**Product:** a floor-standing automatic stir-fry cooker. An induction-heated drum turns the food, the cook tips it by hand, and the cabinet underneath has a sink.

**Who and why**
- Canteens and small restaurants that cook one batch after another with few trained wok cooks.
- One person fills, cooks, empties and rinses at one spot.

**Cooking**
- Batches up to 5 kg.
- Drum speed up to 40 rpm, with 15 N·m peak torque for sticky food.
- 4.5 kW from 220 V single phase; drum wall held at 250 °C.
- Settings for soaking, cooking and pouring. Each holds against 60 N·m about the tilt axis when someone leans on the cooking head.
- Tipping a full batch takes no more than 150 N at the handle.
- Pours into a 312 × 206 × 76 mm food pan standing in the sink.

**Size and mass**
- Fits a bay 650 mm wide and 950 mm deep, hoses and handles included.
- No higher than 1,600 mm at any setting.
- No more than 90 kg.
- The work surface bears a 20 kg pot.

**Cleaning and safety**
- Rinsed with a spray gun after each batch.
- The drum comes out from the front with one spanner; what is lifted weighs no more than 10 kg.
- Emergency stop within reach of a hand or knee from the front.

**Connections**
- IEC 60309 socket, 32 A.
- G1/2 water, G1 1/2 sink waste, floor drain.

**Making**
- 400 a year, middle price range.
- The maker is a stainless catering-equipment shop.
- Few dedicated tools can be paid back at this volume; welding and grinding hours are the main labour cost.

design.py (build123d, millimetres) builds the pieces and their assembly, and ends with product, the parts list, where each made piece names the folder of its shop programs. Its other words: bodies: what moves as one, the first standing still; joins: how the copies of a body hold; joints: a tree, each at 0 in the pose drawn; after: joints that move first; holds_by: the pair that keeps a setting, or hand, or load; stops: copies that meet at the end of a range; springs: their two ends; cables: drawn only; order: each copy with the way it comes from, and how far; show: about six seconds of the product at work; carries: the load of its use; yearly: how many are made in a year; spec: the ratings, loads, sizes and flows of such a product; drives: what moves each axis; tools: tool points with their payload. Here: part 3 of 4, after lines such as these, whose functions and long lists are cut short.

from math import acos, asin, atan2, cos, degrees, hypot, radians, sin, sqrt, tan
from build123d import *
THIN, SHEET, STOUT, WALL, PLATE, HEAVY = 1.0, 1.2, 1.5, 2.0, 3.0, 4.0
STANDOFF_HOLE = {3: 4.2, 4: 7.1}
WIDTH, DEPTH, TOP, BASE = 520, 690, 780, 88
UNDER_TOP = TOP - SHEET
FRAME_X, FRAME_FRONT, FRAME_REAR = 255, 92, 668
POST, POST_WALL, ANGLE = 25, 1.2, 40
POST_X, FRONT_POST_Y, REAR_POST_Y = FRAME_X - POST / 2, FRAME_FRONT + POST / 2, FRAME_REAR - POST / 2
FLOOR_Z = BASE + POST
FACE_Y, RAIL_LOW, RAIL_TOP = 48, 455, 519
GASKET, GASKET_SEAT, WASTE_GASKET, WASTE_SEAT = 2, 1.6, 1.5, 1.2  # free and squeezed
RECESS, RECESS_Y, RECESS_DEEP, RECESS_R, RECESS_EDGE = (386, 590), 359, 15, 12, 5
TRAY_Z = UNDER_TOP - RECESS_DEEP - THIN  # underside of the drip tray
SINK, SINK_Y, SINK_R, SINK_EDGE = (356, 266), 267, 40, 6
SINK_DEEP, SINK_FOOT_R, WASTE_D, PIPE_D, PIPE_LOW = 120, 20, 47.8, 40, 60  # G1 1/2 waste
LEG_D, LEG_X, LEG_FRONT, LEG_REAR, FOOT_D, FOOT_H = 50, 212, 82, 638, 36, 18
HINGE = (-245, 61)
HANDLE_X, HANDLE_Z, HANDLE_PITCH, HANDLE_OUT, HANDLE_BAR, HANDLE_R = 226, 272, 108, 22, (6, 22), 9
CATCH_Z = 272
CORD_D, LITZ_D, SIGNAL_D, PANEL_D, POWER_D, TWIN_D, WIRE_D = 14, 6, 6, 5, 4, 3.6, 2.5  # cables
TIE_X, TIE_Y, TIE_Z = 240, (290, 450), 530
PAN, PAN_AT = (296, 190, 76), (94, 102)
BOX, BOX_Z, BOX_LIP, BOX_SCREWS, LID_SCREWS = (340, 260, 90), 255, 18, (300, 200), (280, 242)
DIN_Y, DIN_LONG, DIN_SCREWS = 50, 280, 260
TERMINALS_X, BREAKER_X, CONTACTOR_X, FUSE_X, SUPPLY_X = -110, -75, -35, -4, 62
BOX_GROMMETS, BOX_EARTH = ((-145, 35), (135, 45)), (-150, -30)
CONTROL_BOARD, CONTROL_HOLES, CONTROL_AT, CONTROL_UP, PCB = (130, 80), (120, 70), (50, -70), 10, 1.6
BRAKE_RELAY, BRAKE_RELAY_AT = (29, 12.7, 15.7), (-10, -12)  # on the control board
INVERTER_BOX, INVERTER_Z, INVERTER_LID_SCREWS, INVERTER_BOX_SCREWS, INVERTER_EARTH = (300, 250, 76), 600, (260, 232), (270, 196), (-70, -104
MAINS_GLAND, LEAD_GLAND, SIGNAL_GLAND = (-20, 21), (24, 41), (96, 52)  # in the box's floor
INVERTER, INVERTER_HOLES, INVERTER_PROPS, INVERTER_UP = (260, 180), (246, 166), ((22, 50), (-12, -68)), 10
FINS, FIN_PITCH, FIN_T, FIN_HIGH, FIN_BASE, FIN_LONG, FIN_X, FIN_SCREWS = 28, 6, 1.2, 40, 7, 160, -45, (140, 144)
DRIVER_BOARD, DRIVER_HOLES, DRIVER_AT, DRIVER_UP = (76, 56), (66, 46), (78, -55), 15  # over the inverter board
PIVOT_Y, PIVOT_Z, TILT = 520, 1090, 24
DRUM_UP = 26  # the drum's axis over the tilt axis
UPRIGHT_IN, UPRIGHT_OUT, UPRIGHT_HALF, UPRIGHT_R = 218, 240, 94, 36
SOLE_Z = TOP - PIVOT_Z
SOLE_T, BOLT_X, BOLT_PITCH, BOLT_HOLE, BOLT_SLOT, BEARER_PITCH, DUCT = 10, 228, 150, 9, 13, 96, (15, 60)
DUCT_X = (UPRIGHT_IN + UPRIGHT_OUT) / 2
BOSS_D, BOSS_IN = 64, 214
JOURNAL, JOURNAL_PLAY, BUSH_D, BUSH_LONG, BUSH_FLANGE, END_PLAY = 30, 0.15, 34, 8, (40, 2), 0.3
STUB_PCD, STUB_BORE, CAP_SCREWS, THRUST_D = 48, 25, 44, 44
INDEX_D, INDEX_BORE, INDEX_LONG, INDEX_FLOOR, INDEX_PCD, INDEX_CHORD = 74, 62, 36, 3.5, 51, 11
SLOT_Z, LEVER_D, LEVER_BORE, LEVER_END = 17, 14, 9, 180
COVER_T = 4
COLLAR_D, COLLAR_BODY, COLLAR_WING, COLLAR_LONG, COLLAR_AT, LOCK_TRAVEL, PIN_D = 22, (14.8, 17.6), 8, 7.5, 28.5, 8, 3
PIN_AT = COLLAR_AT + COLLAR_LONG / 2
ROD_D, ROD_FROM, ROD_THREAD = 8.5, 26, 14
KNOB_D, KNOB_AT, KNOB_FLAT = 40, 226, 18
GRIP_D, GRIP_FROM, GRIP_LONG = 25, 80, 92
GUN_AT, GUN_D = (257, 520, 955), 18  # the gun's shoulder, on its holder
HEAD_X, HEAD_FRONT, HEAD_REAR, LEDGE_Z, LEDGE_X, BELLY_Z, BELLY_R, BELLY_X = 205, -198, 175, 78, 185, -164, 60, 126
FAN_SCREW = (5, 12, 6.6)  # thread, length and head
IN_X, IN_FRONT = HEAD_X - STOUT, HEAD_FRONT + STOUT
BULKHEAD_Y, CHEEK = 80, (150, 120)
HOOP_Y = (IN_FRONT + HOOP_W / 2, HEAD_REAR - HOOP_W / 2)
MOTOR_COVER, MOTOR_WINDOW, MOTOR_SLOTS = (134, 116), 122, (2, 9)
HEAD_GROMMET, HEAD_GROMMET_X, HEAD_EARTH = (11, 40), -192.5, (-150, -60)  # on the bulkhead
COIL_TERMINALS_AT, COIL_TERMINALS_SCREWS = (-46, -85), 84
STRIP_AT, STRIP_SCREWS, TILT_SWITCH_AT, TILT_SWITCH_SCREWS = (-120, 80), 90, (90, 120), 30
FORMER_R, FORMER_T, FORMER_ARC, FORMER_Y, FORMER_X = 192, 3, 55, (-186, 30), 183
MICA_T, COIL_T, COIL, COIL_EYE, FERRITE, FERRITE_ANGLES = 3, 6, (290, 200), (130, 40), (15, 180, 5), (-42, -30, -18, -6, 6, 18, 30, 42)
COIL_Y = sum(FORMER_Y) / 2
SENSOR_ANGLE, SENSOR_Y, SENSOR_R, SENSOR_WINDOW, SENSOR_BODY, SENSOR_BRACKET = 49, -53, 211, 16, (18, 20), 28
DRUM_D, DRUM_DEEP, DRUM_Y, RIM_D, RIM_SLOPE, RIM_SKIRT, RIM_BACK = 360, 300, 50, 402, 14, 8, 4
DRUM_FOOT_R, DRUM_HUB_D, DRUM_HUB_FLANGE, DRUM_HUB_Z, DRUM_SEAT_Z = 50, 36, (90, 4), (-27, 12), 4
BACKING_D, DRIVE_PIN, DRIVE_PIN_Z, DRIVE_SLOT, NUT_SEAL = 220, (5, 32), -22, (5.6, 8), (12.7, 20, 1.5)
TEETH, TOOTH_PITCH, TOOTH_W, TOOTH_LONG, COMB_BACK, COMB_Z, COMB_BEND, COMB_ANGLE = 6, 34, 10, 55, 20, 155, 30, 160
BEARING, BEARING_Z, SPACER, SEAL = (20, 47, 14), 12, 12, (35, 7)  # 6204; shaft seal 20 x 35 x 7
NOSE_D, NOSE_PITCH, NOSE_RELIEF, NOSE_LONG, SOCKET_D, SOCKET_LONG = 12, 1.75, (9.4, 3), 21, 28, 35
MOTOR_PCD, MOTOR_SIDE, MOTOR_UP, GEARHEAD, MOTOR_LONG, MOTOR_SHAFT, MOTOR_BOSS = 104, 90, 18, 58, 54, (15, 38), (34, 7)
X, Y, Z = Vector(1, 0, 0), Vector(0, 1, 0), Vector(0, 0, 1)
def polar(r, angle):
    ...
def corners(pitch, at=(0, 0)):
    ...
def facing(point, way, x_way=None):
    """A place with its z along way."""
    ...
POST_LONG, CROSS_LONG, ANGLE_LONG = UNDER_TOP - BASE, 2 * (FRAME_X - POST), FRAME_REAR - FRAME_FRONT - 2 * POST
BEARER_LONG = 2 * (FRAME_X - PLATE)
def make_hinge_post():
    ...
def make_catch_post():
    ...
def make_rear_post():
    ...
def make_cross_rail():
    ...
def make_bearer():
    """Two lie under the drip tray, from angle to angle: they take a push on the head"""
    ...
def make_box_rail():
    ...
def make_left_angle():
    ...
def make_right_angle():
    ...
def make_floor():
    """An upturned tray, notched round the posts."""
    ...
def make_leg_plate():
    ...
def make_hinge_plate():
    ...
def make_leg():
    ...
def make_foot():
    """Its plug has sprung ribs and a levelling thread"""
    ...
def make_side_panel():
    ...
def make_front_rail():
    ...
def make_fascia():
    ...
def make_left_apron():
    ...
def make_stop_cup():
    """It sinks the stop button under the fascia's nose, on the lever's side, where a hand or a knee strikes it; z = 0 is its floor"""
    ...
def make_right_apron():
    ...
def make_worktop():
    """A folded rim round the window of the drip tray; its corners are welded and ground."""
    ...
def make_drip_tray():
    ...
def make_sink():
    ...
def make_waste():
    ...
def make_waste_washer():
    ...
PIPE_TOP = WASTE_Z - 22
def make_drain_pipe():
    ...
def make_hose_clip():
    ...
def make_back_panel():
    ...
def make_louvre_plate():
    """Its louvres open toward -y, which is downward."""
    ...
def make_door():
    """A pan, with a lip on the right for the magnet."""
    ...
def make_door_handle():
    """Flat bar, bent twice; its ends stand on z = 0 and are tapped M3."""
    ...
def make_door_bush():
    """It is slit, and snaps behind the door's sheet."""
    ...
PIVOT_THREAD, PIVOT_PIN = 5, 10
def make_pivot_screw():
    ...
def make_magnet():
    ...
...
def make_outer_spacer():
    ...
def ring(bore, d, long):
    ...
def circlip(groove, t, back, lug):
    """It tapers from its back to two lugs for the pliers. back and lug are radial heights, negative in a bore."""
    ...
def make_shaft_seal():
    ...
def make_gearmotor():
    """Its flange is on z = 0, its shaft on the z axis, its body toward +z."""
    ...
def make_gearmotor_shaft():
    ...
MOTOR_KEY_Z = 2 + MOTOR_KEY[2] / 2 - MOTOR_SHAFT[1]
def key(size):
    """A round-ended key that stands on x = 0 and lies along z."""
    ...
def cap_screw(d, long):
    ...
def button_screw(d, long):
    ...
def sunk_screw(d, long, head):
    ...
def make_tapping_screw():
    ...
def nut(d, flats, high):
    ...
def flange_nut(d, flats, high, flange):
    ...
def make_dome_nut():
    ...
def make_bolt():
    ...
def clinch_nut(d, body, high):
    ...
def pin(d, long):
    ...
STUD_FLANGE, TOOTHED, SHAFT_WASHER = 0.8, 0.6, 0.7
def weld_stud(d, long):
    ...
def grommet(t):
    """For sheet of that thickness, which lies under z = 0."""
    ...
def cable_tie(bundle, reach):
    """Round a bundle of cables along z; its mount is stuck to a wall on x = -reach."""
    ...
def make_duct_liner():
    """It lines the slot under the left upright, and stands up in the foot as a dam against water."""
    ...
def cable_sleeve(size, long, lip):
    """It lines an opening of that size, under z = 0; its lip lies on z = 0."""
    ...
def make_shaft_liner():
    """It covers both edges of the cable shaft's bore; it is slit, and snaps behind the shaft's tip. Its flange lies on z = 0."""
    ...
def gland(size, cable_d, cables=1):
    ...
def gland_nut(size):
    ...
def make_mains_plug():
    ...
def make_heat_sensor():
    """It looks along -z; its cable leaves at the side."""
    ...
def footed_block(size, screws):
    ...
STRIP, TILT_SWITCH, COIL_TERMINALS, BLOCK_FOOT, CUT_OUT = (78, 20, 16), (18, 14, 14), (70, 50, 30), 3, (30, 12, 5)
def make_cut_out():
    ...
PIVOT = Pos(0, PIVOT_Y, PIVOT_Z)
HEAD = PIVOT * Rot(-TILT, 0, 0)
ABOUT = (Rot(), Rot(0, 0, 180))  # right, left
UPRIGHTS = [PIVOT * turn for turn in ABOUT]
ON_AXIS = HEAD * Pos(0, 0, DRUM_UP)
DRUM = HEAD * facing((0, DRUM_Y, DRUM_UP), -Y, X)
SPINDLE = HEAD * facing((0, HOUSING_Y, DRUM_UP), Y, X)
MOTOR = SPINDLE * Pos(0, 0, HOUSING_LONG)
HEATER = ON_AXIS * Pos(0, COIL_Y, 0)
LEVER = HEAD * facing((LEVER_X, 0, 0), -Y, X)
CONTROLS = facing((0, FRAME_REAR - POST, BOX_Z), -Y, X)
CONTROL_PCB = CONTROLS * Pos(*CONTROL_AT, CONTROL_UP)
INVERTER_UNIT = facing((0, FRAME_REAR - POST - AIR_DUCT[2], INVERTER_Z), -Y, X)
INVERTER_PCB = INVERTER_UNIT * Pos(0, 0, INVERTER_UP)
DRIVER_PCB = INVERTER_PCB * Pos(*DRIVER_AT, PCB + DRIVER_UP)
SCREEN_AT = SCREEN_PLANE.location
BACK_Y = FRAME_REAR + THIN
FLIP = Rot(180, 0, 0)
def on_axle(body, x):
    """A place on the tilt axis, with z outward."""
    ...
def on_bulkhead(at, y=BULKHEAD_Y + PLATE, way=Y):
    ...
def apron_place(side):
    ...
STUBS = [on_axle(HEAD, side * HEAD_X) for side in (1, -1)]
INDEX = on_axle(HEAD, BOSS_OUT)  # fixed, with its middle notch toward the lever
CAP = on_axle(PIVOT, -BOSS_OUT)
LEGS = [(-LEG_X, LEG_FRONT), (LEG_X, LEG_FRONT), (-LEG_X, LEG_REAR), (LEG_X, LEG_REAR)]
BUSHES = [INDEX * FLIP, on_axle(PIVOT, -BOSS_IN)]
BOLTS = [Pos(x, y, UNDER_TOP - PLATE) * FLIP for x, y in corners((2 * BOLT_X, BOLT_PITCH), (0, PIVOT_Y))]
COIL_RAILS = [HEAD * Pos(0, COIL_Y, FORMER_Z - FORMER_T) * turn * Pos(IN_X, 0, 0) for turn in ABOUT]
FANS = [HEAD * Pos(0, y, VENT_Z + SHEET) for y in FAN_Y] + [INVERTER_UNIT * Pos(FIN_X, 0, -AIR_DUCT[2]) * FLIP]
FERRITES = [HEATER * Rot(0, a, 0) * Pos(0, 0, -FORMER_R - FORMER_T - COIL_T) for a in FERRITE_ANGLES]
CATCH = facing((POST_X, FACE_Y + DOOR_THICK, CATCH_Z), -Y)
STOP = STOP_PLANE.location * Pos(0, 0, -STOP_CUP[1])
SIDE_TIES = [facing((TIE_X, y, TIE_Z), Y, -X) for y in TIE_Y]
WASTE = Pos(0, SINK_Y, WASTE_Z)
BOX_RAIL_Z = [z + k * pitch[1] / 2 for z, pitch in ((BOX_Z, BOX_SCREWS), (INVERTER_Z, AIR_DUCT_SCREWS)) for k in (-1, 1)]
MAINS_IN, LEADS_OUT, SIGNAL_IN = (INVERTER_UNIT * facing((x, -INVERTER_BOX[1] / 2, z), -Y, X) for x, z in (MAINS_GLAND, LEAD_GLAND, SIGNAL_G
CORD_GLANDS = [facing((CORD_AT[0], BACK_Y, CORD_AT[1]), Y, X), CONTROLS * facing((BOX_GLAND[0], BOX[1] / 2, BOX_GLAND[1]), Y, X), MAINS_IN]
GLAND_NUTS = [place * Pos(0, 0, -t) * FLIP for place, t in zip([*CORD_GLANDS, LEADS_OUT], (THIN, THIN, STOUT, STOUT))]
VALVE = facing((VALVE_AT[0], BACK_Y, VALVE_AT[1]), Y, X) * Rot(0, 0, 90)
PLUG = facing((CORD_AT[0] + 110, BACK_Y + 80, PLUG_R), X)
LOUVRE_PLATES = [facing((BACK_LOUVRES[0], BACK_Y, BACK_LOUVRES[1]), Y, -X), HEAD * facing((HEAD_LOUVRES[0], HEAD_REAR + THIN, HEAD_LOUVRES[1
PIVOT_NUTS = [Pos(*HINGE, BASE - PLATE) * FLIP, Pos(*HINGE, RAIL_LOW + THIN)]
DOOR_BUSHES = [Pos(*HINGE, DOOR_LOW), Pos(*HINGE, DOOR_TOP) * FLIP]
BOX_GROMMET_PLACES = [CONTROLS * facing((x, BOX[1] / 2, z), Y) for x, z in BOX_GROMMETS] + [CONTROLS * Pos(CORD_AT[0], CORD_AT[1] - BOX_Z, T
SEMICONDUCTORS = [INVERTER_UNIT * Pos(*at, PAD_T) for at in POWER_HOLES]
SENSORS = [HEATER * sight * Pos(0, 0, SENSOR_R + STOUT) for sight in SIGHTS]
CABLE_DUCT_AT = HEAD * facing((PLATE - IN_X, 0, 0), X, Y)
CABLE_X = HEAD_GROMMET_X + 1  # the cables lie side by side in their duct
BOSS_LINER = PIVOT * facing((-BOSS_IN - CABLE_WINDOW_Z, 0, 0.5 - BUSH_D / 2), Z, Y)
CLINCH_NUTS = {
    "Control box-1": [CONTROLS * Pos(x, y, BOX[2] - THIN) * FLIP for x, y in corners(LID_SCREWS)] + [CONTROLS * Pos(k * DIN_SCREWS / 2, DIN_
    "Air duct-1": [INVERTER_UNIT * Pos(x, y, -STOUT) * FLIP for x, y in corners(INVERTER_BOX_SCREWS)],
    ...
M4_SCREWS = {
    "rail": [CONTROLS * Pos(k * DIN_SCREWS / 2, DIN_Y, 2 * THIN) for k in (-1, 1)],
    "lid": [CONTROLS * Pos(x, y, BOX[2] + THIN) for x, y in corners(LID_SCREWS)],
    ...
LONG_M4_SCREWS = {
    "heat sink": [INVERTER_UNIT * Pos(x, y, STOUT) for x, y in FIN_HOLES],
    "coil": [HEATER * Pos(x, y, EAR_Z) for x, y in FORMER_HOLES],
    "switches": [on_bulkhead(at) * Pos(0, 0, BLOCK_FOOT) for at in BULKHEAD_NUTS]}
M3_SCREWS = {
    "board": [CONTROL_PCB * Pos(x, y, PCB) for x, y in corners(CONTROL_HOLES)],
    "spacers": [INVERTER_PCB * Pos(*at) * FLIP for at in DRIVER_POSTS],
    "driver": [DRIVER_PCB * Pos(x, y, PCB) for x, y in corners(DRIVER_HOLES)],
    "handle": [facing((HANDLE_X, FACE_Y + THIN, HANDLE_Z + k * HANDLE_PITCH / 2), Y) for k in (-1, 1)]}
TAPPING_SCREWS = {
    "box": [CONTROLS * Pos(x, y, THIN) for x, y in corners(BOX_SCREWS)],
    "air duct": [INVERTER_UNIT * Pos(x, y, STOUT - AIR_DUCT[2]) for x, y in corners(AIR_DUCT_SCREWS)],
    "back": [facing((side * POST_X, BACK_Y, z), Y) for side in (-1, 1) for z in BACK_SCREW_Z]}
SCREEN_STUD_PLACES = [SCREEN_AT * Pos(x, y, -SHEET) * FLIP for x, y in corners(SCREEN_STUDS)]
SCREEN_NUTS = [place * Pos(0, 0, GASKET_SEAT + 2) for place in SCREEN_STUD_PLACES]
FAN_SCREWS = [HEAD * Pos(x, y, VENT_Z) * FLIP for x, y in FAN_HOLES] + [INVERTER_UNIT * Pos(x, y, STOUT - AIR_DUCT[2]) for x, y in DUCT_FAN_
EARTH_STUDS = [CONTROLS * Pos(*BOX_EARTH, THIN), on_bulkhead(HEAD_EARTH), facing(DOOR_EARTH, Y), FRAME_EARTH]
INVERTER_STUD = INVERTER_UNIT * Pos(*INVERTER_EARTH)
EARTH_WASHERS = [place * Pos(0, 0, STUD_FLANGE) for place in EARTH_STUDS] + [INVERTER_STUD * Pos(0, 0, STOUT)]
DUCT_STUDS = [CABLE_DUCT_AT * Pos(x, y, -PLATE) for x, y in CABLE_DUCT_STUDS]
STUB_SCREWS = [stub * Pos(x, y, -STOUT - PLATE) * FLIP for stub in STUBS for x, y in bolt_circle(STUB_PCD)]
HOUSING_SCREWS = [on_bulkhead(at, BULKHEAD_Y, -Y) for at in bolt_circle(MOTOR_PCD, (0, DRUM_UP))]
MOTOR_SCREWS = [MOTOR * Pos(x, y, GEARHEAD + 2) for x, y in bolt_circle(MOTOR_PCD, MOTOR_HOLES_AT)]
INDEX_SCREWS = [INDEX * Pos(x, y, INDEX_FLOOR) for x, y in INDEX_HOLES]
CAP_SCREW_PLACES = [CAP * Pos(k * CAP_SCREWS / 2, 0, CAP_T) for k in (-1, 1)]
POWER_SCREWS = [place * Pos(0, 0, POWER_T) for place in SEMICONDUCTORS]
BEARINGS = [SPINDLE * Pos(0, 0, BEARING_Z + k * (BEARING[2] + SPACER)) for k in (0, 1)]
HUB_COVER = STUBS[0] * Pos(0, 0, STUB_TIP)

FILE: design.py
CUT_OUT_AT = HEATER * Pos(0, 0, -FORMER_R - FORMER_T)


def every(kind):
    return [place for places in kind.values() for place in places]


def copies(piece, places):
    return [place * piece for place in places]


if __name__ == "__main__":
    assembly = Compound(children=[
        Pos(0, FRAME_FRONT, FLOOR_Z) * make_floor(),  # Floor-1
        Pos(-POST_X, FRONT_POST_Y, BASE) * make_hinge_post(),  # Hinge post-1
        Pos(POST_X, FRONT_POST_Y, BASE) * make_catch_post(),  # Catch post-1
        *copies(make_rear_post(), [Pos(side * POST_X, REAR_POST_Y, BASE) for side in (-1, 1)]),  # Rear post
        *copies(make_cross_rail(), [facing((-CROSS_LONG / 2, y, TRAY_Z - POST / 2), X, -Z) for y in (FRONT_POST_Y, REAR_POST_Y)]),  # Cross rail
        *copies(make_box_rail(), [facing((-CROSS_LONG / 2, REAR_POST_Y, z), X, -Z) for z in BOX_RAIL_Z]),  # Box rail
        Pos(-FRAME_X, PIVOT_Y, UNDER_TOP) * make_left_angle(),  # Left angle-1
        Pos(FRAME_X, PIVOT_Y, UNDER_TOP) * make_right_angle(),  # Right angle-1
        *copies(make_bearer(), [facing((-BEARER_LONG / 2, PIVOT_Y + k * BEARER_PITCH / 2, TRAY_Z - POST / 2), X, -Z) for k in (-1, 1)]),  # Bearer
        Pos(*LEGS[0], BASE) * make_hinge_plate(),  # Hinge plate-1
        *copies(make_leg_plate(), [Pos(x, y, BASE) * ABOUT[y == LEG_REAR] for x, y in LEGS[1:]]),  # Leg plate
        *copies(make_leg(), [Pos(x, y, FOOT_H) for x, y in LEGS]),  # Leg
        *copies(make_foot(), [Pos(x, y, 0) for x, y in LEGS]),  # Foot
        *copies(make_side_panel(), [Pos(x, 0, 0) for x in (-FRAME_X - THIN, FRAME_X)]),  # Side panel
        Pos(0, 0, 0) * make_front_rail(),  # Front rail-1
        Pos(0, 0, 0) * make_fascia(),  # Fascia-1
        apron_place(-1) * make_left_apron(),  # Left apron-1
        apron_place(1) * make_right_apron(),  # Right apron-1
        Pos(0, 0, TOP) * make_worktop(),  # Worktop-1
        Pos(0, RECESS_Y, UNDER_TOP) * make_drip_tray(),  # Drip tray-1
        Pos(0, SINK_Y, TRAY_Z) * make_sink(),  # Sink-1
        WASTE * make_waste(),  # Waste-1
        WASTE * make_waste_washer(),  # Waste washer-1
        WASTE * Pos(0, 0, -THIN) * FLIP * nut(WASTE_D, 62, 9),  # Waste nut-1
        Pos(0, SINK_Y, PIPE_LOW) * make_drain_pipe(),  # Drain pipe-1
        Pos(0, SINK_Y, PIPE_TOP - 12) * make_hose_clip(),  # Hose clip-1
        Pos(0, FRAME_REAR, 0) * make_back_panel(),  # Back panel-1
        *copies(make_louvre_plate(), LOUVRE_PLATES),  # Louvre plate
        *copies(gland(25, CORD_D), CORD_GLANDS),  # Cord gland
        LEADS_OUT * gland(25, LITZ_D, 2),  # Lead gland-1
        SIGNAL_IN * gland(16, PANEL_D),  # Signal gland-1
        *copies(gland_nut(25), GLAND_NUTS),  # Gland nut
        SIGNAL_IN * Pos(0, 0, -STOUT) * FLIP * gland_nut(16),  # Signal gland nut-1
        PLUG * make_mains_plug(),  # Mains plug-1
        VALVE * make_water_valve(),  # Water valve-1
        VALVE * Pos(0, 0, -THIN) * FLIP * nut(21, 27, 6),  # Valve nut-1
        Pos(0, 0, 0) * make_door(),  # Door-1
        facing((HANDLE_X, FACE_Y, HANDLE_Z), -Y, Z) * make_door_handle(),  # Door handle-1
        *copies(make_door_bush(), DOOR_BUSHES),  # Door bush
        *copies(make_pivot_screw(), [place * Pos(0, 0, 4) for place in PIVOT_NUTS]),  # Pivot screw
        *copies(clinch_nut(6, 11, 4), PIVOT_NUTS),  # Pivot clinch nut
        CATCH * make_magnet(),  # Door magnet-1
        CATCH * sunk_screw(4.2, 13, 8.4),  # Magnet screw-1
        SCREEN_AT * make_touchscreen(),  # Touchscreen-1
        SCREEN_AT * Pos(0, 0, -SHEET) * make_screen_gasket(),  # Screen gasket-1
        *copies(weld_stud(4, 10), SCREEN_STUD_PLACES),  # Screen stud
        *copies(ring(4.3, 9, GASKET_SEAT - STUD_FLANGE), [place * Pos(0, 0, STUD_FLANGE) for place in SCREEN_STUD_PLACES]),  # Screen washer
        *copies(nut(4, 7, 5), SCREEN_NUTS),  # Screen nut
        STOP * make_stop_cup(),  # Stop cup-1
        STOP * make_stop_button(),  # Stop button-1
        STOP * Pos(0, 0, -THIN) * FLIP * nut(22, 27, 6),  # Stop button nut-1
        Pos(*PAN_AT, TOP + PAN[2] + 0.7) * make_food_pan(),  # Food pan-1

        Pos(*GUN_AT) * make_gun_holder(),  # Gun holder-1
        Pos(*GUN_AT) * make_spray_gun(),  # Spray gun-1
        CONTROLS * make_control_box(),  # Control box-1
        CONTROLS * make_control_lid(),  # Control lid-1
        CONTROLS * Pos(0, DIN_Y, THIN) * make_din_rail(),  # Mounting rail-1
        CONTROLS * Pos(TERMINALS_X, DIN_Y, THIN) * make_terminals(),  # Mains terminals-1
        CONTROLS * Pos(BREAKER_X, DIN_Y, THIN) * make_breaker(),  # Breaker-1
        CONTROLS * Pos(CONTACTOR_X, DIN_Y, THIN) * make_contactor(),  # Contactor-1
        CONTROLS * Pos(FUSE_X, DIN_Y, THIN) * make_supply_fuse(),  # Supply fuse-1
        CONTROLS * Pos(SUPPLY_X, DIN_Y, THIN) * make_power_supply(),  # Power supply-1
        CONTROL_PCB * make_control_board(),  # Control board-1
        CONTROL_PCB * Pos(*BRAKE_RELAY_AT, PCB) * make_brake_relay(),  # Brake relay-1
        *copies(ring(3, STANDOFF_HOLE[3], CONTROL_UP), [CONTROLS * Pos(x, y, 0) for x, y in corners(CONTROL_HOLES, CONTROL_AT)]),  # Control standoff
        *copies(grommet(THIN), BOX_GROMMET_PLACES),  # Box grommet
        INVERTER_UNIT * make_air_duct(),  # Air duct-1
        INVERTER_UNIT * make_inverter_box(),  # Inverter box-1
        INVERTER_UNIT * make_inverter_lid(),  # Inverter lid-1
        INVERTER_UNIT * facing((FIN_X, 0, 0), -Z, Y) * make_heat_sink(),  # Heat sink-1
        INVERTER_UNIT * make_insulating_pad(),  # Insulating pad-1
        SEMICONDUCTORS[0] * make_bridge(),  # Bridge rectifier-1
        *copies(make_igbt(), SEMICONDUCTORS[1:3]),  # IGBT
        SEMICONDUCTORS[3] * make_thermistor(),  # Thermistor-1
        *copies(button_screw(3, 12), POWER_SCREWS),  # Heat sink screw
        INVERTER_PCB * make_inverter_board(),  # Inverter board-1
        *copies(nut(3, 5.5, DRIVER_UP), [INVERTER_PCB * Pos(x, y, PCB) for x, y in DRIVER_POSTS]),  # Driver spacer
        DRIVER_PCB * make_driver_board(),  # Driver board-1
        *copies(ring(4, STANDOFF_HOLE[4], INVERTER_UP), [INVERTER_UNIT * Pos(*at) for at in INVERTER_POSTS]),  # Inverter standoff
        INVERTER_STUD * pin(5, 12),  # Inverter earth stud-1
        Pos(-DUCT_X, PIVOT_Y, TOP) * make_duct_liner(),  # Duct liner-1
        *copies(make_outer_plate(), UPRIGHTS),  # Outer plate
        *copies(make_inner_plate(), UPRIGHTS),  # Inner plate
        *copies(make_edge_band(), UPRIGHTS),  # Edge band
        *copies(make_foot_cap(), [place * Pos(0, k * (UPRIGHT_HALF - WALL / 2), 0) for place in UPRIGHTS for k in (-1, 1)]),  # Foot cap
        *copies(make_sole(), [place * Pos(0, 0, SOLE_Z) for place in UPRIGHTS]),  # Sole
        on_axle(HEAD, BOSS_IN) * make_lock_boss(),  # Lock boss-1
        on_axle(PIVOT, -BOSS_IN) * make_cable_boss(),  # Cable boss-1
        BOSS_LINER * cable_sleeve(CABLE_WINDOW, 16.5, 0),  # Boss liner-1
        *copies(make_pivot_bush(), BUSHES),  # Pivot bush
        CAP * make_pivot_cap(),  # Pivot cap-1
        *copies(sunk_screw(4, 12, 8.9), CAP_SCREW_PLACES),  # Cap screw
        *copies(make_bolt(), BOLTS),  # Upright bolt
        INDEX * make_index_drum(),  # Index drum-1
        *copies(button_screw(5, 12), INDEX_SCREWS),  # Index screw
        STUBS[0] * make_lock_shaft(),  # Lock shaft-1
        STUBS[0] * Pos(0, 0, STUB_FLANGE) * ring(JOURNAL, THRUST_D, BUSH_FLANGE[1]),  # Thrust washer-1
        STUBS[1] * make_cable_shaft(),  # Cable shaft-1
        CABLE_DUCT_AT * make_shaft_liner(),  # Shaft liner-1
        CABLE_DUCT_AT * make_cable_duct(),  # Cable duct-1
        *copies(pin(4, 10), DUCT_STUDS),  # Duct stud
        *copies(flange_nut(4, 7, 4.65, 10), [place * Pos(0, 0, PLATE + THIN) for place in DUCT_STUDS]),  # Duct nut
        *copies(ring(6.4, 11, SHAFT_WASHER), STUB_SCREWS),  # Shaft washer
        *copies(button_screw(6, 12), [place * Pos(0, 0, SHAFT_WASHER) for place in STUB_SCREWS]),  # Shaft screw
        HUB_COVER * make_hub_cover(),  # Hub cover-1
        HUB_COVER * Pos(0, 0, COVER_T) * sunk_screw(6, 16, 13.4),  # Hub screw-1
        LEVER * make_lever_tube(),  # Lever tube-1
        LEVER * Pos(0, 0, GRIP_FROM) * make_grip(),  # Grip-1
        LEVER * Pos(0, 0, COLLAR_AT) * make_lock_collar(),  # Lock collar-1
        LEVER * make_push_rod(),  # Push rod-1
        LEVER * facing((0, 0, PIN_AT), X, Y) * spring_pin(PIN_D, COLLAR_D - 2),  # Lock pin-1
        LEVER * Pos(0, 0, LEVER_END) * make_lock_spring(),  # Lock spring-1
        LEVER * Pos(0, 0, KNOB_AT) * make_knob(),  # Knob-1
        HEAD * make_front_plate(),  # Front plate-1
        ON_AXIS * facing((0, HEAD_FRONT, 0), -Y, Z) * make_front_collar(),  # Front collar-1
        HEAD * make_right_shell(),  # Right shell-1
        HEAD * make_left_shell(),  # Left shell-1
        *copies(make_cheek(), [HEAD, HEAD * Rot(0, 180, 0)]),  # Cheek
        HEAD * make_bulkhead(),  # Bulkhead-1
        *copies(make_hoop(), [ON_AXIS * Pos(0, y, 0) for y in HOOP_Y]),  # Hoop
        ON_AXIS * make_hood(),  # Hood-1
        HEAD * make_vented_box(),  # Vented box-1
        *copies(make_cover_lug(), [HEAD * place for place in LUGS]),  # Cover lug
        HEAD * Pos(0, HEAD_REAR, 0) * make_rear_cover(),  # Rear cover-1
        ON_AXIS * Pos(0, HEAD_REAR + THIN, MOTOR_UP) * make_motor_cover(),  # Motor cover-1
        *copies(make_motor_cover_side(), [ON_AXIS * Pos(side * (MOTOR_COVER[0] - THIN) / 2, HEAD_REAR + THIN, MOTOR_UP) for side in (-1, 1)]),  # Motor cover side
        *copies(make_fan(), FANS),  # Fan
        *copies(sunk_screw(*FAN_SCREW), FAN_SCREWS),  # Fan screw
        *copies(make_coil_rail(), COIL_RAILS),  # Coil rail
        HEATER * make_coil_former(),  # Coil former-1
        HEATER * make_coil(),  # Induction coil-1
        HEATER * make_mica_mat(),  # Mica mat-1
        *copies(make_ferrite_bar(), FERRITES),  # Ferrite bar
        CUT_OUT_AT * make_cut_out(),  # Coil cut-out-1
        *copies(make_sensor_bracket(), [HEATER * Pos(0, SENSOR_Y, 0) * turn for turn in ABOUT]),  # Sensor bracket
        SENSORS[0] * make_heat_sensor(),  # Heat sensor-1
        SENSORS[1] * make_heat_sensor(),  # Drum cut-out-1
        *copies(nut(12, 18, 6), [place * Pos(0, 0, -STOUT) * FLIP * Rot(0, 0, 90) for place in SENSORS]),  # Sensor nut
        on_bulkhead(COIL_TERMINALS_AT) * footed_block(COIL_TERMINALS, COIL_TERMINALS_SCREWS),  # Coil terminal box-1
        on_bulkhead(STRIP_AT) * Rot(0, 0, 90) * footed_block(STRIP, STRIP_SCREWS),  # Terminal strip-1
        on_bulkhead(TILT_SWITCH_AT) * footed_block(TILT_SWITCH, TILT_SWITCH_SCREWS),  # Tilt switch-1
        on_bulkhead((HEAD_GROMMET_X, 0)) * cable_sleeve(HEAD_GROMMET, PLATE, 2),  # Head grommet-1
        SPINDLE * make_bearing_housing(),  # Bearing housing-1
        *copies(button_screw(6, 12), HOUSING_SCREWS),  # Housing screw
        SPINDLE * make_spindle(),  # Spindle-1
        *copies(ring(BEARING[0], 28.6, BEARING[2]), BEARINGS),  # Bearing inner ring
        *copies(ring(28.6, BEARING[1], BEARING[2]), BEARINGS),  # Bearing outer ring
        BEARINGS[0] * Pos(0, 0, BEARING[2]) * make_inner_spacer(),  # Inner spacer-1
        BEARINGS[0] * Pos(0, 0, BEARING[2]) * make_outer_spacer(),  # Outer spacer-1
        BEARINGS[0] * Pos(0, 0, -CIRCLIP_OUT[1]) * circlip(*CIRCLIP_OUT[:2], 2.6, 4),  # Spindle circlip-1
        BEARINGS[1] * Pos(0, 0, BEARING[2]) * circlip(*CIRCLIP_IN[:2], -4.4, -6.4),  # Housing circlip-1
        SPINDLE * make_shaft_seal(),  # Shaft seal-1
        MOTOR * Pos(0, 0, -MOTOR_BOSS[1]) * make_pilot_ring(),  # Pilot ring-1
        MOTOR * make_gearmotor(),  # Gearmotor-1
        MOTOR * make_gearmotor_shaft(),  # Gearmotor shaft-1
        MOTOR * Pos(MOTOR_SHAFT[0] / 2 - 3, 0, MOTOR_KEY_Z) * key(MOTOR_KEY),  # Motor key-1
        *copies(cap_screw(6, 70), MOTOR_SCREWS),  # Motor screw
        DRUM * make_drum(),  # Drum-1
        DRUM * Pos(0, 0, DRUM_DEEP - RIM_BACK) * FLIP * make_drum_rim(),  # Drum rim-1
        DRUM * make_drum_hub(),  # Drum hub-1
        DRUM * Pos(0, 0, -WALL) * make_backing_disc(),  # Backing disc-1
        DRUM * facing((0, 0, DRIVE_PIN_Z), X, Z) * spring_pin(*DRIVE_PIN),  # Drive pin-1
        DRUM * Pos(0, 0, DRUM_HUB_Z[1]) * ring(*NUT_SEAL),  # Nut seal-1
        DRUM * Pos(0, 0, DRUM_HUB_Z[1] + NUT_SEAL[2]) * make_dome_nut(),  # Drum nut-1
        DRUM * Rot(0, 0, COMB_ANGLE) * Pos(DRUM_D / 2, 0, COMB_Z) * ABOUT[1] * make_comb(),  # Comb-1
        *copies(clinch_nut(4, 7.9, 2), every(CLINCH_NUTS)),  # Clinch nut
        *copies(button_screw(4, 6), every(M4_SCREWS)),  # Screw M4
        *copies(button_screw(4, 8), every(LONG_M4_SCREWS)),  # Long screw M4
        *copies(button_screw(3, 6), every(M3_SCREWS)),  # Screw M3
        *copies(make_tapping_screw(), every(TAPPING_SCREWS)),  # Tapping screw
        *copies(weld_stud(5, 12), EARTH_STUDS),  # Earth stud
        *copies(ring(5.3, 10, TOOTHED), EARTH_WASHERS),  # Earth washer
        *copies(nut(5, 8, 4.7), [place * Pos(0, 0, TOOTHED) for place in EARTH_WASHERS]),  # Earth nut
        on_bulkhead((CABLE_X, 0), BULKHEAD_Y + 15) * cable_tie((6.5, 39), IN_X + CABLE_X),  # Head cable tie-1
        Pos(-DUCT_X, PIVOT_Y, UNDER_TOP - 28) * cable_tie((6.5, 55), FRAME_X - PLATE - DUCT_X),  # Cabinet cable tie-1
        *copies(cable_tie((5.4, 10.8), FRAME_X - TIE_X), SIDE_TIES),  # Side cable tie
    ])


# ======================================================================== Product
def point(place, x=0, y=0, z=0):
    return [round(v, 3) for v in (place * Pos(x, y, z)).position]


def way(place, x=0, y=0, z=1):
    return [round(v, 5) for v in (place * Pos(x, y, z)).position - place.position]


def names(piece, count, first=1):
    return [f"{piece}-{n}" for n in range(first, first + count)]


def named(piece, kind):
    """For a kind of fastener: {what it is for: [(copy, place), ...]}."""
    numbers = iter(names(piece, len(every(kind))))
    return {job: [(next(numbers), place) for place in places] for job, places in kind.items()}


def listed(piece, places):
    return list(zip(names(piece, len(places)), places))


def only(pairs):
    return [name for name, _ in pairs]


def put(what, come=None, travel=40):
    return [{"put": [name], **({"from": list(come), "travel": travel} if come is not None else {})} for name in ([what] if isinstance(what, str) else what)]


def drive_in(pairs, travel=15, sense=1):
    """Each comes along its own axis."""
    return [{"put": [name], "from": way(place, z=sense), "travel": travel} for name, place in pairs]


def thread_in(what, *moves):
    """It comes by several straight moves, given from its place outward."""
    return [{"put": [what], "path": [[round(v, 3) for v in move] for move in moves]}]


def group(name, *steps):
    return [{"group": name, "steps": [step for some in steps for step in some]}]


def joined(how, first, *others):
    return [[first, other, how] for other in others]


def made(finish=None, material="stainless steel 304", **more):
    return {"material": material, **({"finish": finish} if finish else {}), **more}


def bought(name, finish=None, grams=None, **more):
    return {"bought": name, **({"finish": finish} if finish else {}), **({"grams": grams} if grams else {}), **more}


def clinched(name):
    """A self-clinching fastener of the hardened stainless kind, made for 304 sheet."""
    return bought(name, STAINLESS, material="stainless steel 420")


def thread(male, d, pitch, start, end, **more):
    return {"male": male, "d": d, "pitch": pitch, "from": [0, 0, start], "to": [0, 0, end], **more}


def run(body, place, r, *points):
    """Points of a cable along straight runs and bends of radius r."""
    line = [Vector(*p) for p in points]
    ways = [(b - a).normalized() for a, b in zip(line, line[1:])]
    spots = [(line[0], ways[0])]
    for corner, a, b in zip(line[1:], ways, ways[1:]):
        reach = r * tan(radians(a.get_angle(b)) / 2)
        spots += [(corner - a * reach, a), (corner + b * reach, b)]
    spots.append((line[-1], ways[-1]))
    spots = [s for s, before in zip(spots, [None, *spots]) if not before or (s[0] - before[0]).length > 1]
    return [[body, point(place, *p), way(place, *w)] for p, w in spots]


def cable(d, finish, *runs):
    return {"d": d, "finish": finish, "through": [spot for some in runs for spot in some]}


WORLD = Pos(0, 0, 0)
AHEAD, ABOVE = way(HEAD, 0, -1, 0), way(HEAD)
BEHIND, BELOW = way(HEAD, 0, 1, 0), way(HEAD, z=-1)
CLINCH, M4, M3 = named("Clinch nut", CLINCH_NUTS), named("Screw M4", M4_SCREWS), named("Screw M3", M3_SCREWS)
LONG_M4, TAPPING = named("Long screw M4", LONG_M4_SCREWS), named("Tapping screw", TAPPING_SCREWS)
HEAD_CLINCH = [name for host, pairs in CLINCH.items() if host not in ("Control box-1", "Air duct-1", "Inverter box-1") for name in only(pairs)]
STAINLESS, BLACK = "stainless steel", "black plastic"


def in_box(x, y, z):
    return tuple(point(CONTROLS, x, y, z))


def on_control_board(plug, up=PCB + 4):
    return tuple(point(CONTROL_PCB, *CONTROL_PLUGS[plug], up))


def in_inverter(x, y, z):
    return tuple(point(INVERTER_UNIT, x, y, z))


def on_inverter(plug, up=INVERTER_UP + PCB + 5):
    return in_inverter(*INVERTER_PLUGS[plug], up)


def on_driver(plug, up=INVERTER_UP + 2 * PCB + DRIVER_UP + 5):
    return in_inverter(*(a + b for a, b in zip(DRIVER_AT, DRIVER_PLUGS[plug])), up)


def to_head(d, finish, start, lane, level, end):
    """Up the left upright, through the hollow shaft, and along the cable duct. lane: x in the boss's window, y and z in the shaft's bore; level: z in the duct."""
    r, (x, y, z) = 3.1 * d, lane
    rise = [(-DUCT_X, PIVOT_Y + 3 * y, TOP - 90), (-DUCT_X, PIVOT_Y + 3 * y, TOP + 60), (x, PIVOT_Y + y, PIVOT_Z - 70), (x, PIVOT_Y + y, PIVOT_Z + z), (x + r, PIVOT_Y + y, PIVOT_Z + z)]
    y, z = y * cos(radians(TILT)) - z * sin(radians(TILT)), y * sin(radians(TILT)) + z * cos(radians(TILT))
    return cable(d, finish, run("cabinet", WORLD, r, *start, *rise),
                 run("head", HEAD, r, (CABLE_X - r, y, z), (CABLE_X, y, z), (CABLE_X, y + 21, level), (CABLE_X, end[0][1], level), *end))


ROOF = BOX[1] / 2
(MAINS_X, MAINS_Z), (LOW_X, LOW_Z) = BOX_GROMMETS
STRIP_TOP, COIL_TERMINALS_TOP = BULKHEAD_Y + PLATE + STRIP[2], BULKHEAD_Y + PLATE + COIL_TERMINALS[2]
COIL_LEADS_X = (COIL_TERMINALS_AT[0] + 8, COIL_TERMINALS_AT[0] - 8)
HOSE_X, HOSE_Y, HOSE_LOW = 235, BACK_Y + 28, 50
ON_TERMINAL = INVERTER_UP + PCB + 10  # the top of the inverter board's screw terminals
MAINS_OUT, INVERTER_FLOOR = ROOF - 9, 9 - INVERTER_BOX[1] / 2  # the inner ends of the glands
BROWN, BLUE, GREEN, RED, GREY, RUBBER = "#6b3a1e plastic", "#2050b0 plastic", "#58a030 plastic", "#c0281e plastic", "grey plastic", "black rubber"
SILICONE, GLASS_BRAID, GREEN_SILICONE = "#9a3a22 silicone", "white silicone", "#58a030 silicone"


def from_board(plug, up, angle, out=50):
    """From a plug of the control board out through the low-voltage grommet, in which it lies at that angle."""
    (x, y), (dx, dz) = (a + b for a, b in zip(CONTROL_AT, CONTROL_PLUGS[plug])), polar(7, angle)
    return [on_control_board(plug), in_box(x, y, up), in_box(LOW_X + dx, 0, up), in_box(LOW_X + dx, 70, LOW_Z + dz), in_box(LOW_X + dx, ROOF + out, LOW_Z + dz)]


def from_strip(k, out, *rest):
    return run("head", HEAD, 3.2 * TWIN_D, (STRIP_AT[0], STRIP_TOP, STRIP_AT[1] + 12 * k), (STRIP_AT[0], out, STRIP_AT[1] + 12 * k), *rest)


def loop(d, finish, *points):
    return cable(d, finish, run("cabinet", CONTROLS, 3.1 * d, *points))


def coil_lead(x):
    """The coil's own tail, under the bulkhead into the terminal box."""
    z, low, y = DRUM_UP - sqrt((FORMER_R + FORMER_T + COIL_T / 2) ** 2 - x ** 2), BELLY_Z - 12, COIL_TERMINALS_TOP - COIL_TERMINALS[2] / 2
    return cable(LITZ_D, GLASS_BRAID, run("head", HEAD, 3.1 * LITZ_D, (x, COIL_Y + COIL[1] / 2, z), (x, 40, z), (x, 65, low), (x, y, low), (x, y, COIL_TERMINALS_AT[1] - COIL_TERMINALS[1] / 2)))


def inverter_lead(plug, side, level, x):
    """From the inverter board to the coil's terminal box."""
    gx, gz = LEAD_GLAND[0] + side * (LITZ_D + 1) / 2, LEAD_GLAND[1]
    out = in_inverter(gx, -180 - 4 * side, gz)
    return to_head(LITZ_D, GLASS_BRAID, [on_inverter(plug, ON_TERMINAL), on_inverter(plug, gz), in_inverter(gx, -90, gz), out, (-180, PIVOT_Y + 10 * side, out[2])], (-234, 3.1 * side, 6), level,
                   [(x, 133, COIL_TERMINALS_AT[1]), (x, COIL_TERMINALS_TOP, COIL_TERMINALS_AT[1])])


def sensor_cable(sensor, k, out, *rest):
    x, y, z = point(HEAD.inverse() * sensor, 0, -SENSOR_BODY[0] / 2, SENSOR_BODY[1] / 2)
    under = 105 * x / abs(x)
    return cable(TWIN_D, SILICONE, from_strip(k, out, *rest, (under, out, BELLY_Z - 8), (under, 55, BELLY_Z - 8), (x, 20, z), (x, y, z)))


MADE = {
    **{name: made() for name in (
        "Floor", "Hinge post", "Catch post", "Rear post", "Cross rail", "Bearer", "Box rail", "Left angle", "Right angle", "Hinge plate", "Leg plate", "Leg", "Side panel", "Front rail", "Fascia", "Left apron",
        "Right apron", "Stop cup", "Worktop", "Drip tray", "Sink", "Back panel", "Louvre plate", "Door handle", "Gun holder", "Control box", "Control lid", "Outer plate", "Inner plate", "Edge band",
        "Foot cap", "Sole", "Lock boss", "Cable boss", "Pivot cap", "Index drum", "Cable shaft", "Hub cover", "Front plate", "Right shell", "Left shell", "Cheek",
        "Bulkhead", "Hoop", "Hood", "Vented box", "Cover lug", "Rear cover", "Motor cover", "Motor cover side", "Coil rail", "Inner spacer", "Outer spacer", "Front collar", "Cable duct", "Sensor bracket", "Lock shaft")},
    **{name: made(material="aluminium 5052-H32") for name in ("Inverter box", "Inverter lid", "Air duct")},
    "Door": made(material="stainless steel 430"),
    "Screen gasket": made(RUBBER, "rubber EPDM"),
    "Waste washer": made(RUBBER, "rubber EPDM"),
    "Control board": made(material="FR4"),
    "Inverter board": made(material="FR4"),
    "Driver board": made(material="FR4"),
    "Heat sink": made(material="aluminium 6063-T6"),
    "Pivot bush": made(material="phosphor bronze"),
    "Lever tube": made(material="stainless steel 420"),  # hardened: 60 N m on the lock is 270 MPa at its root
    "Push rod": made(material="stainless steel 420", threads=[thread(True, 8, 1.25, ROD_END, ROD_END - ROD_THREAD)]),
    "Lock spring": made(),
    "Lock collar": made(material="stainless steel 420"),
    "Coil former": made("#5a3420 plastic", "bakelite"),
    "Bearing housing": made(material="aluminium 6061-T6"),
    "Pilot ring": made(material="aluminium 6061-T6"),
    "Spindle": made(threads=[thread(True, NOSE_D, NOSE_PITCH, SHOULDER_Z - NOSE_LONG, SHOULDER_Z - NOSE_RELIEF[1])]),
    "Drum": made("black paint", "stainless steel 430"),
    "Drum rim": made("#3c3c3e paint", "stainless steel 430"),
    "Drum hub": made("black paint", "stainless steel 430"),
    "Backing disc": made("black paint", "stainless steel 430"),
    "Comb": made("black paint", "stainless steel 430")}

BOUGHT = {
    "Foot": bought("adjustable stainless foot for tube 50, bore 47", STAINLESS, 110),
    "Waste": bought("stainless sink waste G1 1/2 with strainer", STAINLESS, 150, threads=[thread(True, WASTE_D, 2.309, -1, -22)]),
    "Waste nut": bought("back nut G1 1/2", BLACK, 20, material="PP", threads=[thread(False, WASTE_D, 2.309, 0, 9)]),
    "Drain pipe": bought("drain hose 35 x 40, 560 long", RUBBER, material="rubber EPDM"),
    "Hose clip": bought("worm-drive hose clip 32-50", STAINLESS, 20, material="stainless spring steel 301", flexible=True),
    "Cord gland": bought("cable gland M25 for 13 to 18 mm, with strain relief", BLACK, 20, material="PA6", threads=[thread(True, 25, 1.5, 0, -9)]),
    "Lead gland": bought("cable gland M25 for 2 x 6 mm, with strain relief", BLACK, 20, material="PA6", threads=[thread(True, 25, 1.5, 0, -9)]),
    "Signal gland": bought("cable gland M16 for 4 to 8 mm, with strain relief", BLACK, 7, material="PA6", threads=[thread(True, 16, 1.5, 0, -9)]),
    "Gland nut": bought("lock nut M25 x 1.5", BLACK, 4, material="PA6", threads=[thread(False, 25, 1.5, 0, 6)]),
    "Signal gland nut": bought("lock nut M16 x 1.5", BLACK, 2, material="PA6", threads=[thread(False, 16, 1.5, 0, 6)]),
    "Mains plug": bought("mains plug IEC 60309 230 V 32 A, 2P+E", BLUE, 190),
    "Water valve": bought("angle valve G1/2, panel mounting, 6 bar", "chrome", 220, material="brass", threads=[thread(True, 21, 1.814, 0, -12)]),
    "Valve nut": bought("back nut G1/2", "brass", 14, material="brass", threads=[thread(False, 21, 1.814, 0, 6)]),
    "Door bush": bought("nylon snap-in flanged bush 5 x 8", "white plastic", 1, material="PA6"),
    "Pivot screw": bought("stainless door pivot screw M6 with pin 5 x 10", STAINLESS, 5, threads=[thread(True, 6, 1, 0, -PIVOT_THREAD)]),
    "Pivot clinch nut": clinched("CLINCH M6"),
    "Door magnet": bought("pot magnet 18 x 4, countersunk", "nickel", 7),
    "Magnet screw": bought("countersunk tapping screw ISO 7050 4.2 x 13", STAINLESS, 1.3, threads=[thread(True, 4.2, -1.4, -2.1, -13)]),
    "Touchscreen": bought("8 inch serial touchscreen 24 V 4 W", "#9cc3ee plastic", 380),

    "Screen stud": bought("stainless weld stud M4 x 10", STAINLESS, 1, material="stainless steel 304", threads=[thread(True, 4, 0.7, STUD_FLANGE, 10)]),
    "Screen washer": bought("ISO7089 M4", STAINLESS),
    "Screen nut": bought("ISO10511 M4", STAINLESS),
    "Fan screw": bought("self-tapping fan screw 5 x 12, small countersunk head", STAINLESS, 1.4, threads=[thread(True, FAN_SCREW[0], -1.6, -SHEET, -FAN_SCREW[1])]),
    "Earth stud": bought("stainless weld stud M5 x 12", STAINLESS, 2, material="stainless steel 304", threads=[thread(True, 5, 0.8, STUD_FLANGE, 12)]),
    "Stop button": bought("latching emergency stop button 22 mm, 24 V 10 A, IP65", RED, 45, threads=[thread(True, 22, 1, 0, -14)]),
    "Stop button nut": bought("ring nut M22 x 1", BLACK, 3, threads=[thread(False, 22, 1, 0, 6)]),
    "Food pan": bought("stainless food pan 312 x 206 x 76", STAINLESS, 700, material="stainless steel 304"),
    "Spray gun": bought("rinsing spray gun G1/2 with trigger valve", "chrome", 210),
    "Mounting rail": bought("top-hat rail EN 60715 35 x 7.5 x 280", "zinc steel", 100),
    "Mains terminals": bought("rail terminals L, N, PE 6 mm2 41 A", GREY, 60, material="PA6 V0"),
    "Breaker": bought("residual-current circuit breaker with overcurrent trip, 2-pole 230 V 32 A 30 mA", "white plastic", 210, material="PA6 V0"),
    "Contactor": bought("contactor 2-pole 230 V 32 A, coil 24 V 3 W", "white plastic", 200, material="PA6 V0"),
    "Supply fuse": bought("rail fuse holder 1P+N with fuse 230 V 2 A slow", "white plastic", 70, material="PA6 V0"),
    "Power supply": bought("rail power supply 230 V to 24 V 150 W", "dark grey plastic", 310, material="PA6 V0"),
    "Brake relay": bought("relay 24 V with 2 changeover contacts 8 A, for circuit boards", BLACK, 14),
    "Control standoff": clinched("STANDOFF M3x10"),
    "Inverter standoff": bought("STANDOFF M4x10"),
    "Driver spacer": bought("polyamide hexagon spacer M3 x 15, tapped through", "white plastic", 0.3, material="PA6", threads=[thread(False, 3, 0.5, 0, DRIVER_UP)]),
    "Inverter earth stud": bought("STUD M5x12"),
    "Duct stud": clinched("STUD M4x10"),
    "Duct nut": bought("serrated flange nut DIN 6923 M4", STAINLESS, 1.3, threads=[thread(False, 4, 0.7, 0, 4.65)]),
    "Box grommet": bought("grommet 23 x 28 for 1 mm sheet", RUBBER, material="rubber EPDM"),
    "Head grommet": bought("oval sleeve grommet 11 x 40", SILICONE, material="silicone"),
    "Boss liner": bought("oval sleeve grommet 13 x 26", SILICONE, material="silicone"),
    "Shaft liner": bought("snap-in flanged conduit bush 23 x 25", "white plastic", 5, material="PTFE"),
    "Thrust washer": bought("bronze thrust washer 30 x 44 x 2", "bronze", 14, material="phosphor bronze"),
    "Duct liner": bought("oval sleeve grommet 15 x 60", RUBBER, material="rubber EPDM"),
    "Cap screw": bought("ISO10642 M4x12", STAINLESS),
    "Upright bolt": bought("serrated flange bolt DIN 6921 M8 x 16", STAINLESS, 15, material="stainless steel 304", threads=[thread(True, 8, 1.25, 0, -16)]),
    "Index screw": bought("ISO7380 M5x12", STAINLESS),
    "Shaft washer": bought("toothed lock washer DIN 6798 A 6.4", STAINLESS, 0.4),
    "Shaft screw": bought("ISO7380 M6x12", STAINLESS),
    "Housing screw": bought("ISO7380 M6x12", STAINLESS),
    "Hub screw": bought("ISO10642 M6x16", STAINLESS),
    "Drum nut": bought("DIN1587 M12", STAINLESS),
    "Nut seal": bought("bonded sealing washer M12, 12.7 x 20 x 1.5, stainless with FKM lip", STAINLESS, 2, material="stainless steel 316"),
    "Drive pin": bought("slotted spring pin ISO 8752 5 x 32", STAINLESS, 3, material="stainless spring steel 301"),
    "Motor screw": bought("ISO4762 M6x70", STAINLESS),
    "Heat sink screw": bought("ISO7380 M3x12", STAINLESS),
    "Motor key": bought("parallel key DIN 6885 A 5 x 5 x 25", "steel", 5),
    "Grip": bought("rubber handle grip 14 x 92", RUBBER, material="rubber EPDM"),
    "Lock pin": bought("slotted spring pin ISO 8752 3 x 20", STAINLESS, 0.7, material="stainless spring steel 301"),
    "Knob": bought("ball knob DIN 319 40 M8", "#e8201a plastic", 45, material="bakelite", threads=[thread(False, 8, 1.25, -KNOB_FLAT, ROD_THREAD - KNOB_FLAT)]),
    "Fan": bought("fan 120 x 120 x 25, 24 V 4 W", BLACK, 160, material="PBT-GF30"),
    "Induction coil": bought("curved litz-wire induction coil 230 V 4500 W with thermistor", "copper", 1200),
    "Mica mat": bought("mica and glass-fibre heat mat 3 mm", "#c8bea0 plastic", 180),
    "Ferrite bar": bought("ferrite bar 180 x 15 x 5", "dark grey plastic", 65),
    "Coil cut-out": bought("thermal cut-out 120 C with thermal fuse, 24 V 2 A", "white plastic", 6),
    "Bridge rectifier": bought("bridge rectifier GBJ5010 1000 V 50 A", BLACK, 7),
    "IGBT": bought("IGBT with diode 650 V 75 A at 100 C, TO-247", BLACK, 6),
    "Thermistor": bought("NTC thermistor 10k, TO-220", BLACK, 2),
    "Insulating pad": bought("heat-conducting insulating pad 0.3 mm, 3 W/mK, 4 kV", GREY, 8),
    "Heat sensor": bought("infrared temperature sensor M12, 24 V, to 400 C", STAINLESS, 40, threads=[thread(True, 12, 1, 0, -14)]),
    "Drum cut-out": bought("infrared temperature limiter M12, 24 V 0.5 A, opens at 280 C", STAINLESS, 40, threads=[thread(True, 12, 1, 0, -14)]),
    "Sensor nut": bought("ISO4035 M12x1", STAINLESS),
    "Coil terminal box": bought("closed terminal box, 2 ways, 1000 V 76 A", BLACK, 110, material="PA6 V0"),
    "Terminal strip": bought("barrier terminal strip, 12 ways", BLACK, 45),
    "Tilt switch": bought("tilt switch 24 V 0.5 A", BLACK, 10),
    "Bearing inner ring": bought("BEARING 6204"),
    "Bearing outer ring": bought("BEARING 6204"),
    "Spindle circlip": bought("retaining clip (circlip) DIN 471 20", "blackened steel", 1.4, material="spring steel", flexible=True),
    "Housing circlip": bought("retaining clip (circlip) DIN 472 47", "blackened steel", 7, material="spring steel", flexible=True),
    "Shaft seal": bought("rotary shaft seal 20 x 35 x 7", "#5a3420 rubber", 8, material="rubber FKM"),
    "Gearmotor": bought("brushless gear motor 24 V 60 W, 3000 rpm, parallel-shaft gearhead 5GU 75:1, 90 mm square", "dark grey paint", 2400),
    "Gearmotor shaft": bought("brushless gear motor 24 V 60 W, 3000 rpm, parallel-shaft gearhead 5GU 75:1, 90 mm square", "steel", 65),
    "Clinch nut": clinched("CLINCH M4"),
    "Screw M4": bought("ISO7380 M4x6", STAINLESS),
    "Long screw M4": bought("ISO7380 M4x8", STAINLESS),
    "Screw M3": bought("ISO7380 M3x6", STAINLESS),
    "Tapping screw": bought("TAPPING 4.2x9.5", STAINLESS),
    "Head cable tie": bought("cable tie on a self-adhesive stand-off", "white plastic", 3, material="PA6"),
    "Cabinet cable tie": bought("cable tie on a self-adhesive stand-off, flat", "white plastic", 3, material="PA6"),
    "Side cable tie": bought("cable tie on a self-adhesive stand-off, small", "white plastic", 2, material="PA6"),
    "Earth washer": bought("toothed lock washer DIN 6798 A 5.3", STAINLESS, 0.3),
    "Earth nut": bought("ISO4032 M5", STAINLESS)}

POSTS = ["Hinge post-1", "Catch post-1", *names("Rear post", 2)]
TILT_STOP = degrees(acos(2 * INDEX_CHORD / INDEX_BORE) - asin(LEVER_D / INDEX_BORE))  # where the lever meets an end of the slot
PANEL_EDGE = (-FRAME_X - THIN - HINGE[0], FRAME_FRONT - HINGE[1])
DOOR_STOP = round(270 - degrees(atan2(*PANEL_EDGE[::-1]) - acos((HINGE[1] - FACE_Y) / hypot(*PANEL_EDGE))), 1)  # where the door's face meets the side panel


def upright_steps(n, boss, out):
    """The boss is welded to the outer plate from inside. Seams that show, and the sole's, are TIG welded and ground flush."""
    return [*put(f"Outer plate-{n}"), *put([boss, f"Edge band-{n}", f"Sole-{n}", *names("Foot cap", 2, 2 * n - 1), f"Inner plate-{n}"], -out, 50), *put(f"Pivot bush-{n}", X, 20)]


def bolted(side):
    return [step for name, place in listed("Upright bolt", BOLTS) if side * place.position.X > 0 for step in thread_in(name, Z * -150, X * -side * 30, Y * 300)]


def behind_screen(name, place):
    return thread_in(name, way(place, z=12), Y * 60, Z * -100, Y * 60, Z * -120, Y * 600)


def through_door(what, ahead, up=300):
    """In through the door, and up behind the sink."""
    return thread_in(what, Y * -ahead, Z * -up, Y * -600)


def screwed_behind_sink(pairs):
    return [step for name, place in pairs for step in through_door(name, 100, place.position.Z - CATCH_Z)]


product = {
    "name": "Drum stir-fry machine",
    "yearly": 400,
    "pieces": {**{name: {"folder": name.lower().replace(" ", "_"), **piece} for name, piece in MADE.items()}, **BOUGHT},
    "bodies": {
        "cabinet": ["Floor-1"],
        "head": ["Front plate-1", "Front collar-1", "Right shell-1", "Left shell-1", *names("Cheek", 2), "Bulkhead-1", *names("Hoop", 2), "Hood-1", "Vented box-1", *names("Cover lug", len(LUGS)),
                 "Rear cover-1", "Louvre plate-2", "Motor cover-1", *names("Motor cover side", 2), *names("Fan", 2), *names("Fan screw", 8), *names("Coil rail", 2), "Coil former-1",
                 "Induction coil-1", "Mica mat-1", *names("Ferrite bar", len(FERRITES)), "Coil cut-out-1", "Coil terminal box-1", *names("Sensor bracket", 2), "Heat sensor-1", "Drum cut-out-1",
                 *names("Sensor nut", 2), "Terminal strip-1", "Tilt switch-1", "Cable duct-1", *names("Duct stud", 2), *names("Duct nut", 2), "Shaft liner-1", "Head grommet-1", "Bearing housing-1",
                 *names("Housing screw", 4), *names("Bearing outer ring", 2), "Outer spacer-1", "Housing circlip-1", "Shaft seal-1", "Pilot ring-1", "Gearmotor-1", *names("Motor screw", 4),
                 "Lock shaft-1", "Thrust washer-1", "Cable shaft-1", *names("Shaft washer", 8), *names("Shaft screw", 8), "Hub cover-1", "Hub screw-1", "Lever tube-1", "Grip-1", "Lock spring-1",
                 "Earth stud-2", "Earth washer-2", "Earth nut-2", "Head cable tie-1", *HEAD_CLINCH, *only(LONG_M4["coil"] + LONG_M4["switches"] + M4["vent"] + M4["hood"] + M4["rear"])],
        "drum": ["Drum-1", "Drum rim-1", "Drum hub-1", "Backing disc-1", "Comb-1", "Drive pin-1", "Nut seal-1", "Drum nut-1", "Spindle-1", *names("Bearing inner ring", 2), "Inner spacer-1",
                 "Spindle circlip-1", "Gearmotor shaft-1", "Motor key-1"],
        "lock": ["Push rod-1", "Lock collar-1", "Lock pin-1", "Knob-1"],
        "door": ["Door-1", "Door handle-1", *names("Door bush", 2), *only(M3["handle"]), "Earth stud-3", "Earth washer-3", "Earth nut-3"]},
    # The screws of index drum, caps, spindle unit, gearmotor and door, and the knob, take thread locker. The uprights, the hood and the rear cover are bedded in food-grade silicone.
    "joins": [
        *joined("weld", "Floor-1", *POSTS),
        *joined("weld", "Cross rail-1", *POSTS[:2]),
        *[j for rail in ("Cross rail-2", *names("Box rail", 4)) for j in joined("weld", rail, *POSTS[2:])],
        *[j for piece in ("Left angle-1", "Side panel-1") for j in joined("weld", piece, *POSTS[::2])],
        *[j for piece in ("Right angle-1", "Side panel-2") for j in joined("weld", piece, *POSTS[1::2])],
        *[j for plate, post, n in zip(("Hinge plate-1", *names("Leg plate", 3)), POSTS, range(1, 5)) for j in joined("weld", plate, post, "Floor-1", f"Leg-{n}") + joined("press", f"Foot-{n}", f"Leg-{n}")],
        *joined("weld", "Front rail-1", *names("Side panel", 2)),
        *joined("weld", "Left apron-1", "Side panel-1", "Fascia-1"),
        *joined("weld", "Right apron-1", "Side panel-2", "Fascia-1"),
        *joined("weld", "Worktop-1", "Left angle-1", "Right angle-1", "Drip tray-1"),
        *[j for bearer in names("Bearer", 2) for j in joined("weld", bearer, "Left angle-1", "Right angle-1", "Drip tray-1")],
        *joined("weld", "Sink-1", "Drip tray-1"),
        *joined("weld", "Fascia-1", "Stop cup-1", *names("Screen stud", 4)),
        *joined("weld", "Louvre plate-1", "Back panel-1"),  # spot welds
        *joined("press", "Drain pipe-1", "Waste-1"),  # the hose is stretched over the tail
        *joined("clamp", "Drain pipe-1", "Hose clip-1"),
        *[[f"Pivot clinch nut-{n}", host, "press"] for n, host in enumerate(("Hinge plate-1", "Front rail-1"), 1)],
        *joined("snap", "Door-1", *names("Door bush", 2)),
        *[[f"Earth stud-{n}", host, "weld"] for n, host in enumerate(("Control box-1", "Bulkhead-1", "Door-1", "Hinge post-1"), 1)],
        *[[name, host, "press"] for host, pairs in CLINCH.items() for name in only(pairs)],
        *joined("press", "Control box-1", *names("Control standoff", 4)),
        *joined("snap", "Mounting rail-1", "Mains terminals-1", "Breaker-1", "Contactor-1", "Supply fuse-1", "Power supply-1"),
        *joined("press", "Duct liner-1", "Left angle-1"),  # rubber, pushed into its slot
        *joined("glue", "Cabinet cable tie-1", "Left angle-1"),
        *joined("glue", "Side panel-2", *names("Side cable tie", 2)),
        *joined("glue", "Boss liner-1", "Cable boss-1"),  # silicone adhesive
        *joined("snap", "Shaft liner-1", "Cable shaft-1"),
        *joined("glue", "Head grommet-1", "Bulkhead-1"),
        *joined("glue", "Head cable tie-1", "Left shell-1"),
        *joined("rests", "Food pan-1", "Worktop-1"),  # set aside; for pouring it stands in the sink
        *joined("rests", "Spray gun-1", "Gun holder-1"),
        *joined("weld", "Gun holder-1", "Outer plate-1"),
        *[j for n, boss in enumerate(("Lock boss-1", "Cable boss-1"), 1) for plate in ("Outer plate", "Inner plate")
          for j in joined("weld", f"{plate}-{n}", f"Edge band-{n}", f"Sole-{n}", *names("Foot cap", 2, 2 * n - 1), boss)],
        *joined("press", "Lock boss-1", "Pivot bush-1"),
        *joined("press", "Cable boss-1", "Pivot bush-2"),
        *joined("press", "Grip-1", "Lever tube-1"),
        *joined("press", "Lock pin-1", "Push rod-1", "Lock collar-1"),
        *[j for n, shell in enumerate(("Right shell-1", "Left shell-1"), 1)
          for j in joined("weld", shell, "Front plate-1", "Bulkhead-1", f"Cheek-{n}", f"Coil rail-{n}", "Hoop-2", *names("Cover lug", 2, 5 - 2 * n))],
        *joined("weld", "Bulkhead-1", *names("Cheek", 2)),
        *joined("weld", "Front plate-1", "Hoop-1", "Front collar-1"),
        *joined("weld", "Hoop-2", *names("Cover lug", 2, 7)),
        *[[f"Sensor bracket-{n}", f"Coil rail-{n}", "weld"] for n in (1, 2)],
        *joined("press", "Cheek-2", *names("Duct stud", 2)),
        *joined("weld", "Vented box-1", *names("Cover lug", 2, 5)),
        *joined("weld", "Rear cover-1", "Louvre plate-2", "Motor cover-1"),
        *joined("weld", "Motor cover-1", *names("Motor cover side", 2)),
        *joined("glue", "Coil former-1", "Induction coil-1", "Mica mat-1", "Coil cut-out-1"),  # silicone adhesive
        *joined("glue", "Induction coil-1", *names("Ferrite bar", len(FERRITES))),
        *joined("press", "Inverter box-1", "Inverter earth stud-1", *names("Inverter standoff", len(INVERTER_POSTS))),
        *joined("solder", "Inverter board-1", "Bridge rectifier-1", *names("IGBT", 2), "Thermistor-1"),
        *joined("solder", "Control board-1", "Brake relay-1"),
        *joined("press", "Spindle-1", "Drive pin-1", *names("Bearing inner ring", 2)),
        *joined("press", "Bearing housing-1", "Shaft seal-1", "Pilot ring-1"),
        *joined("weld", "Backing disc-1", "Drum hub-1"),
        *joined("weld", "Drum-1", "Drum rim-1", "Drum hub-1", "Backing disc-1", "Comb-1")],
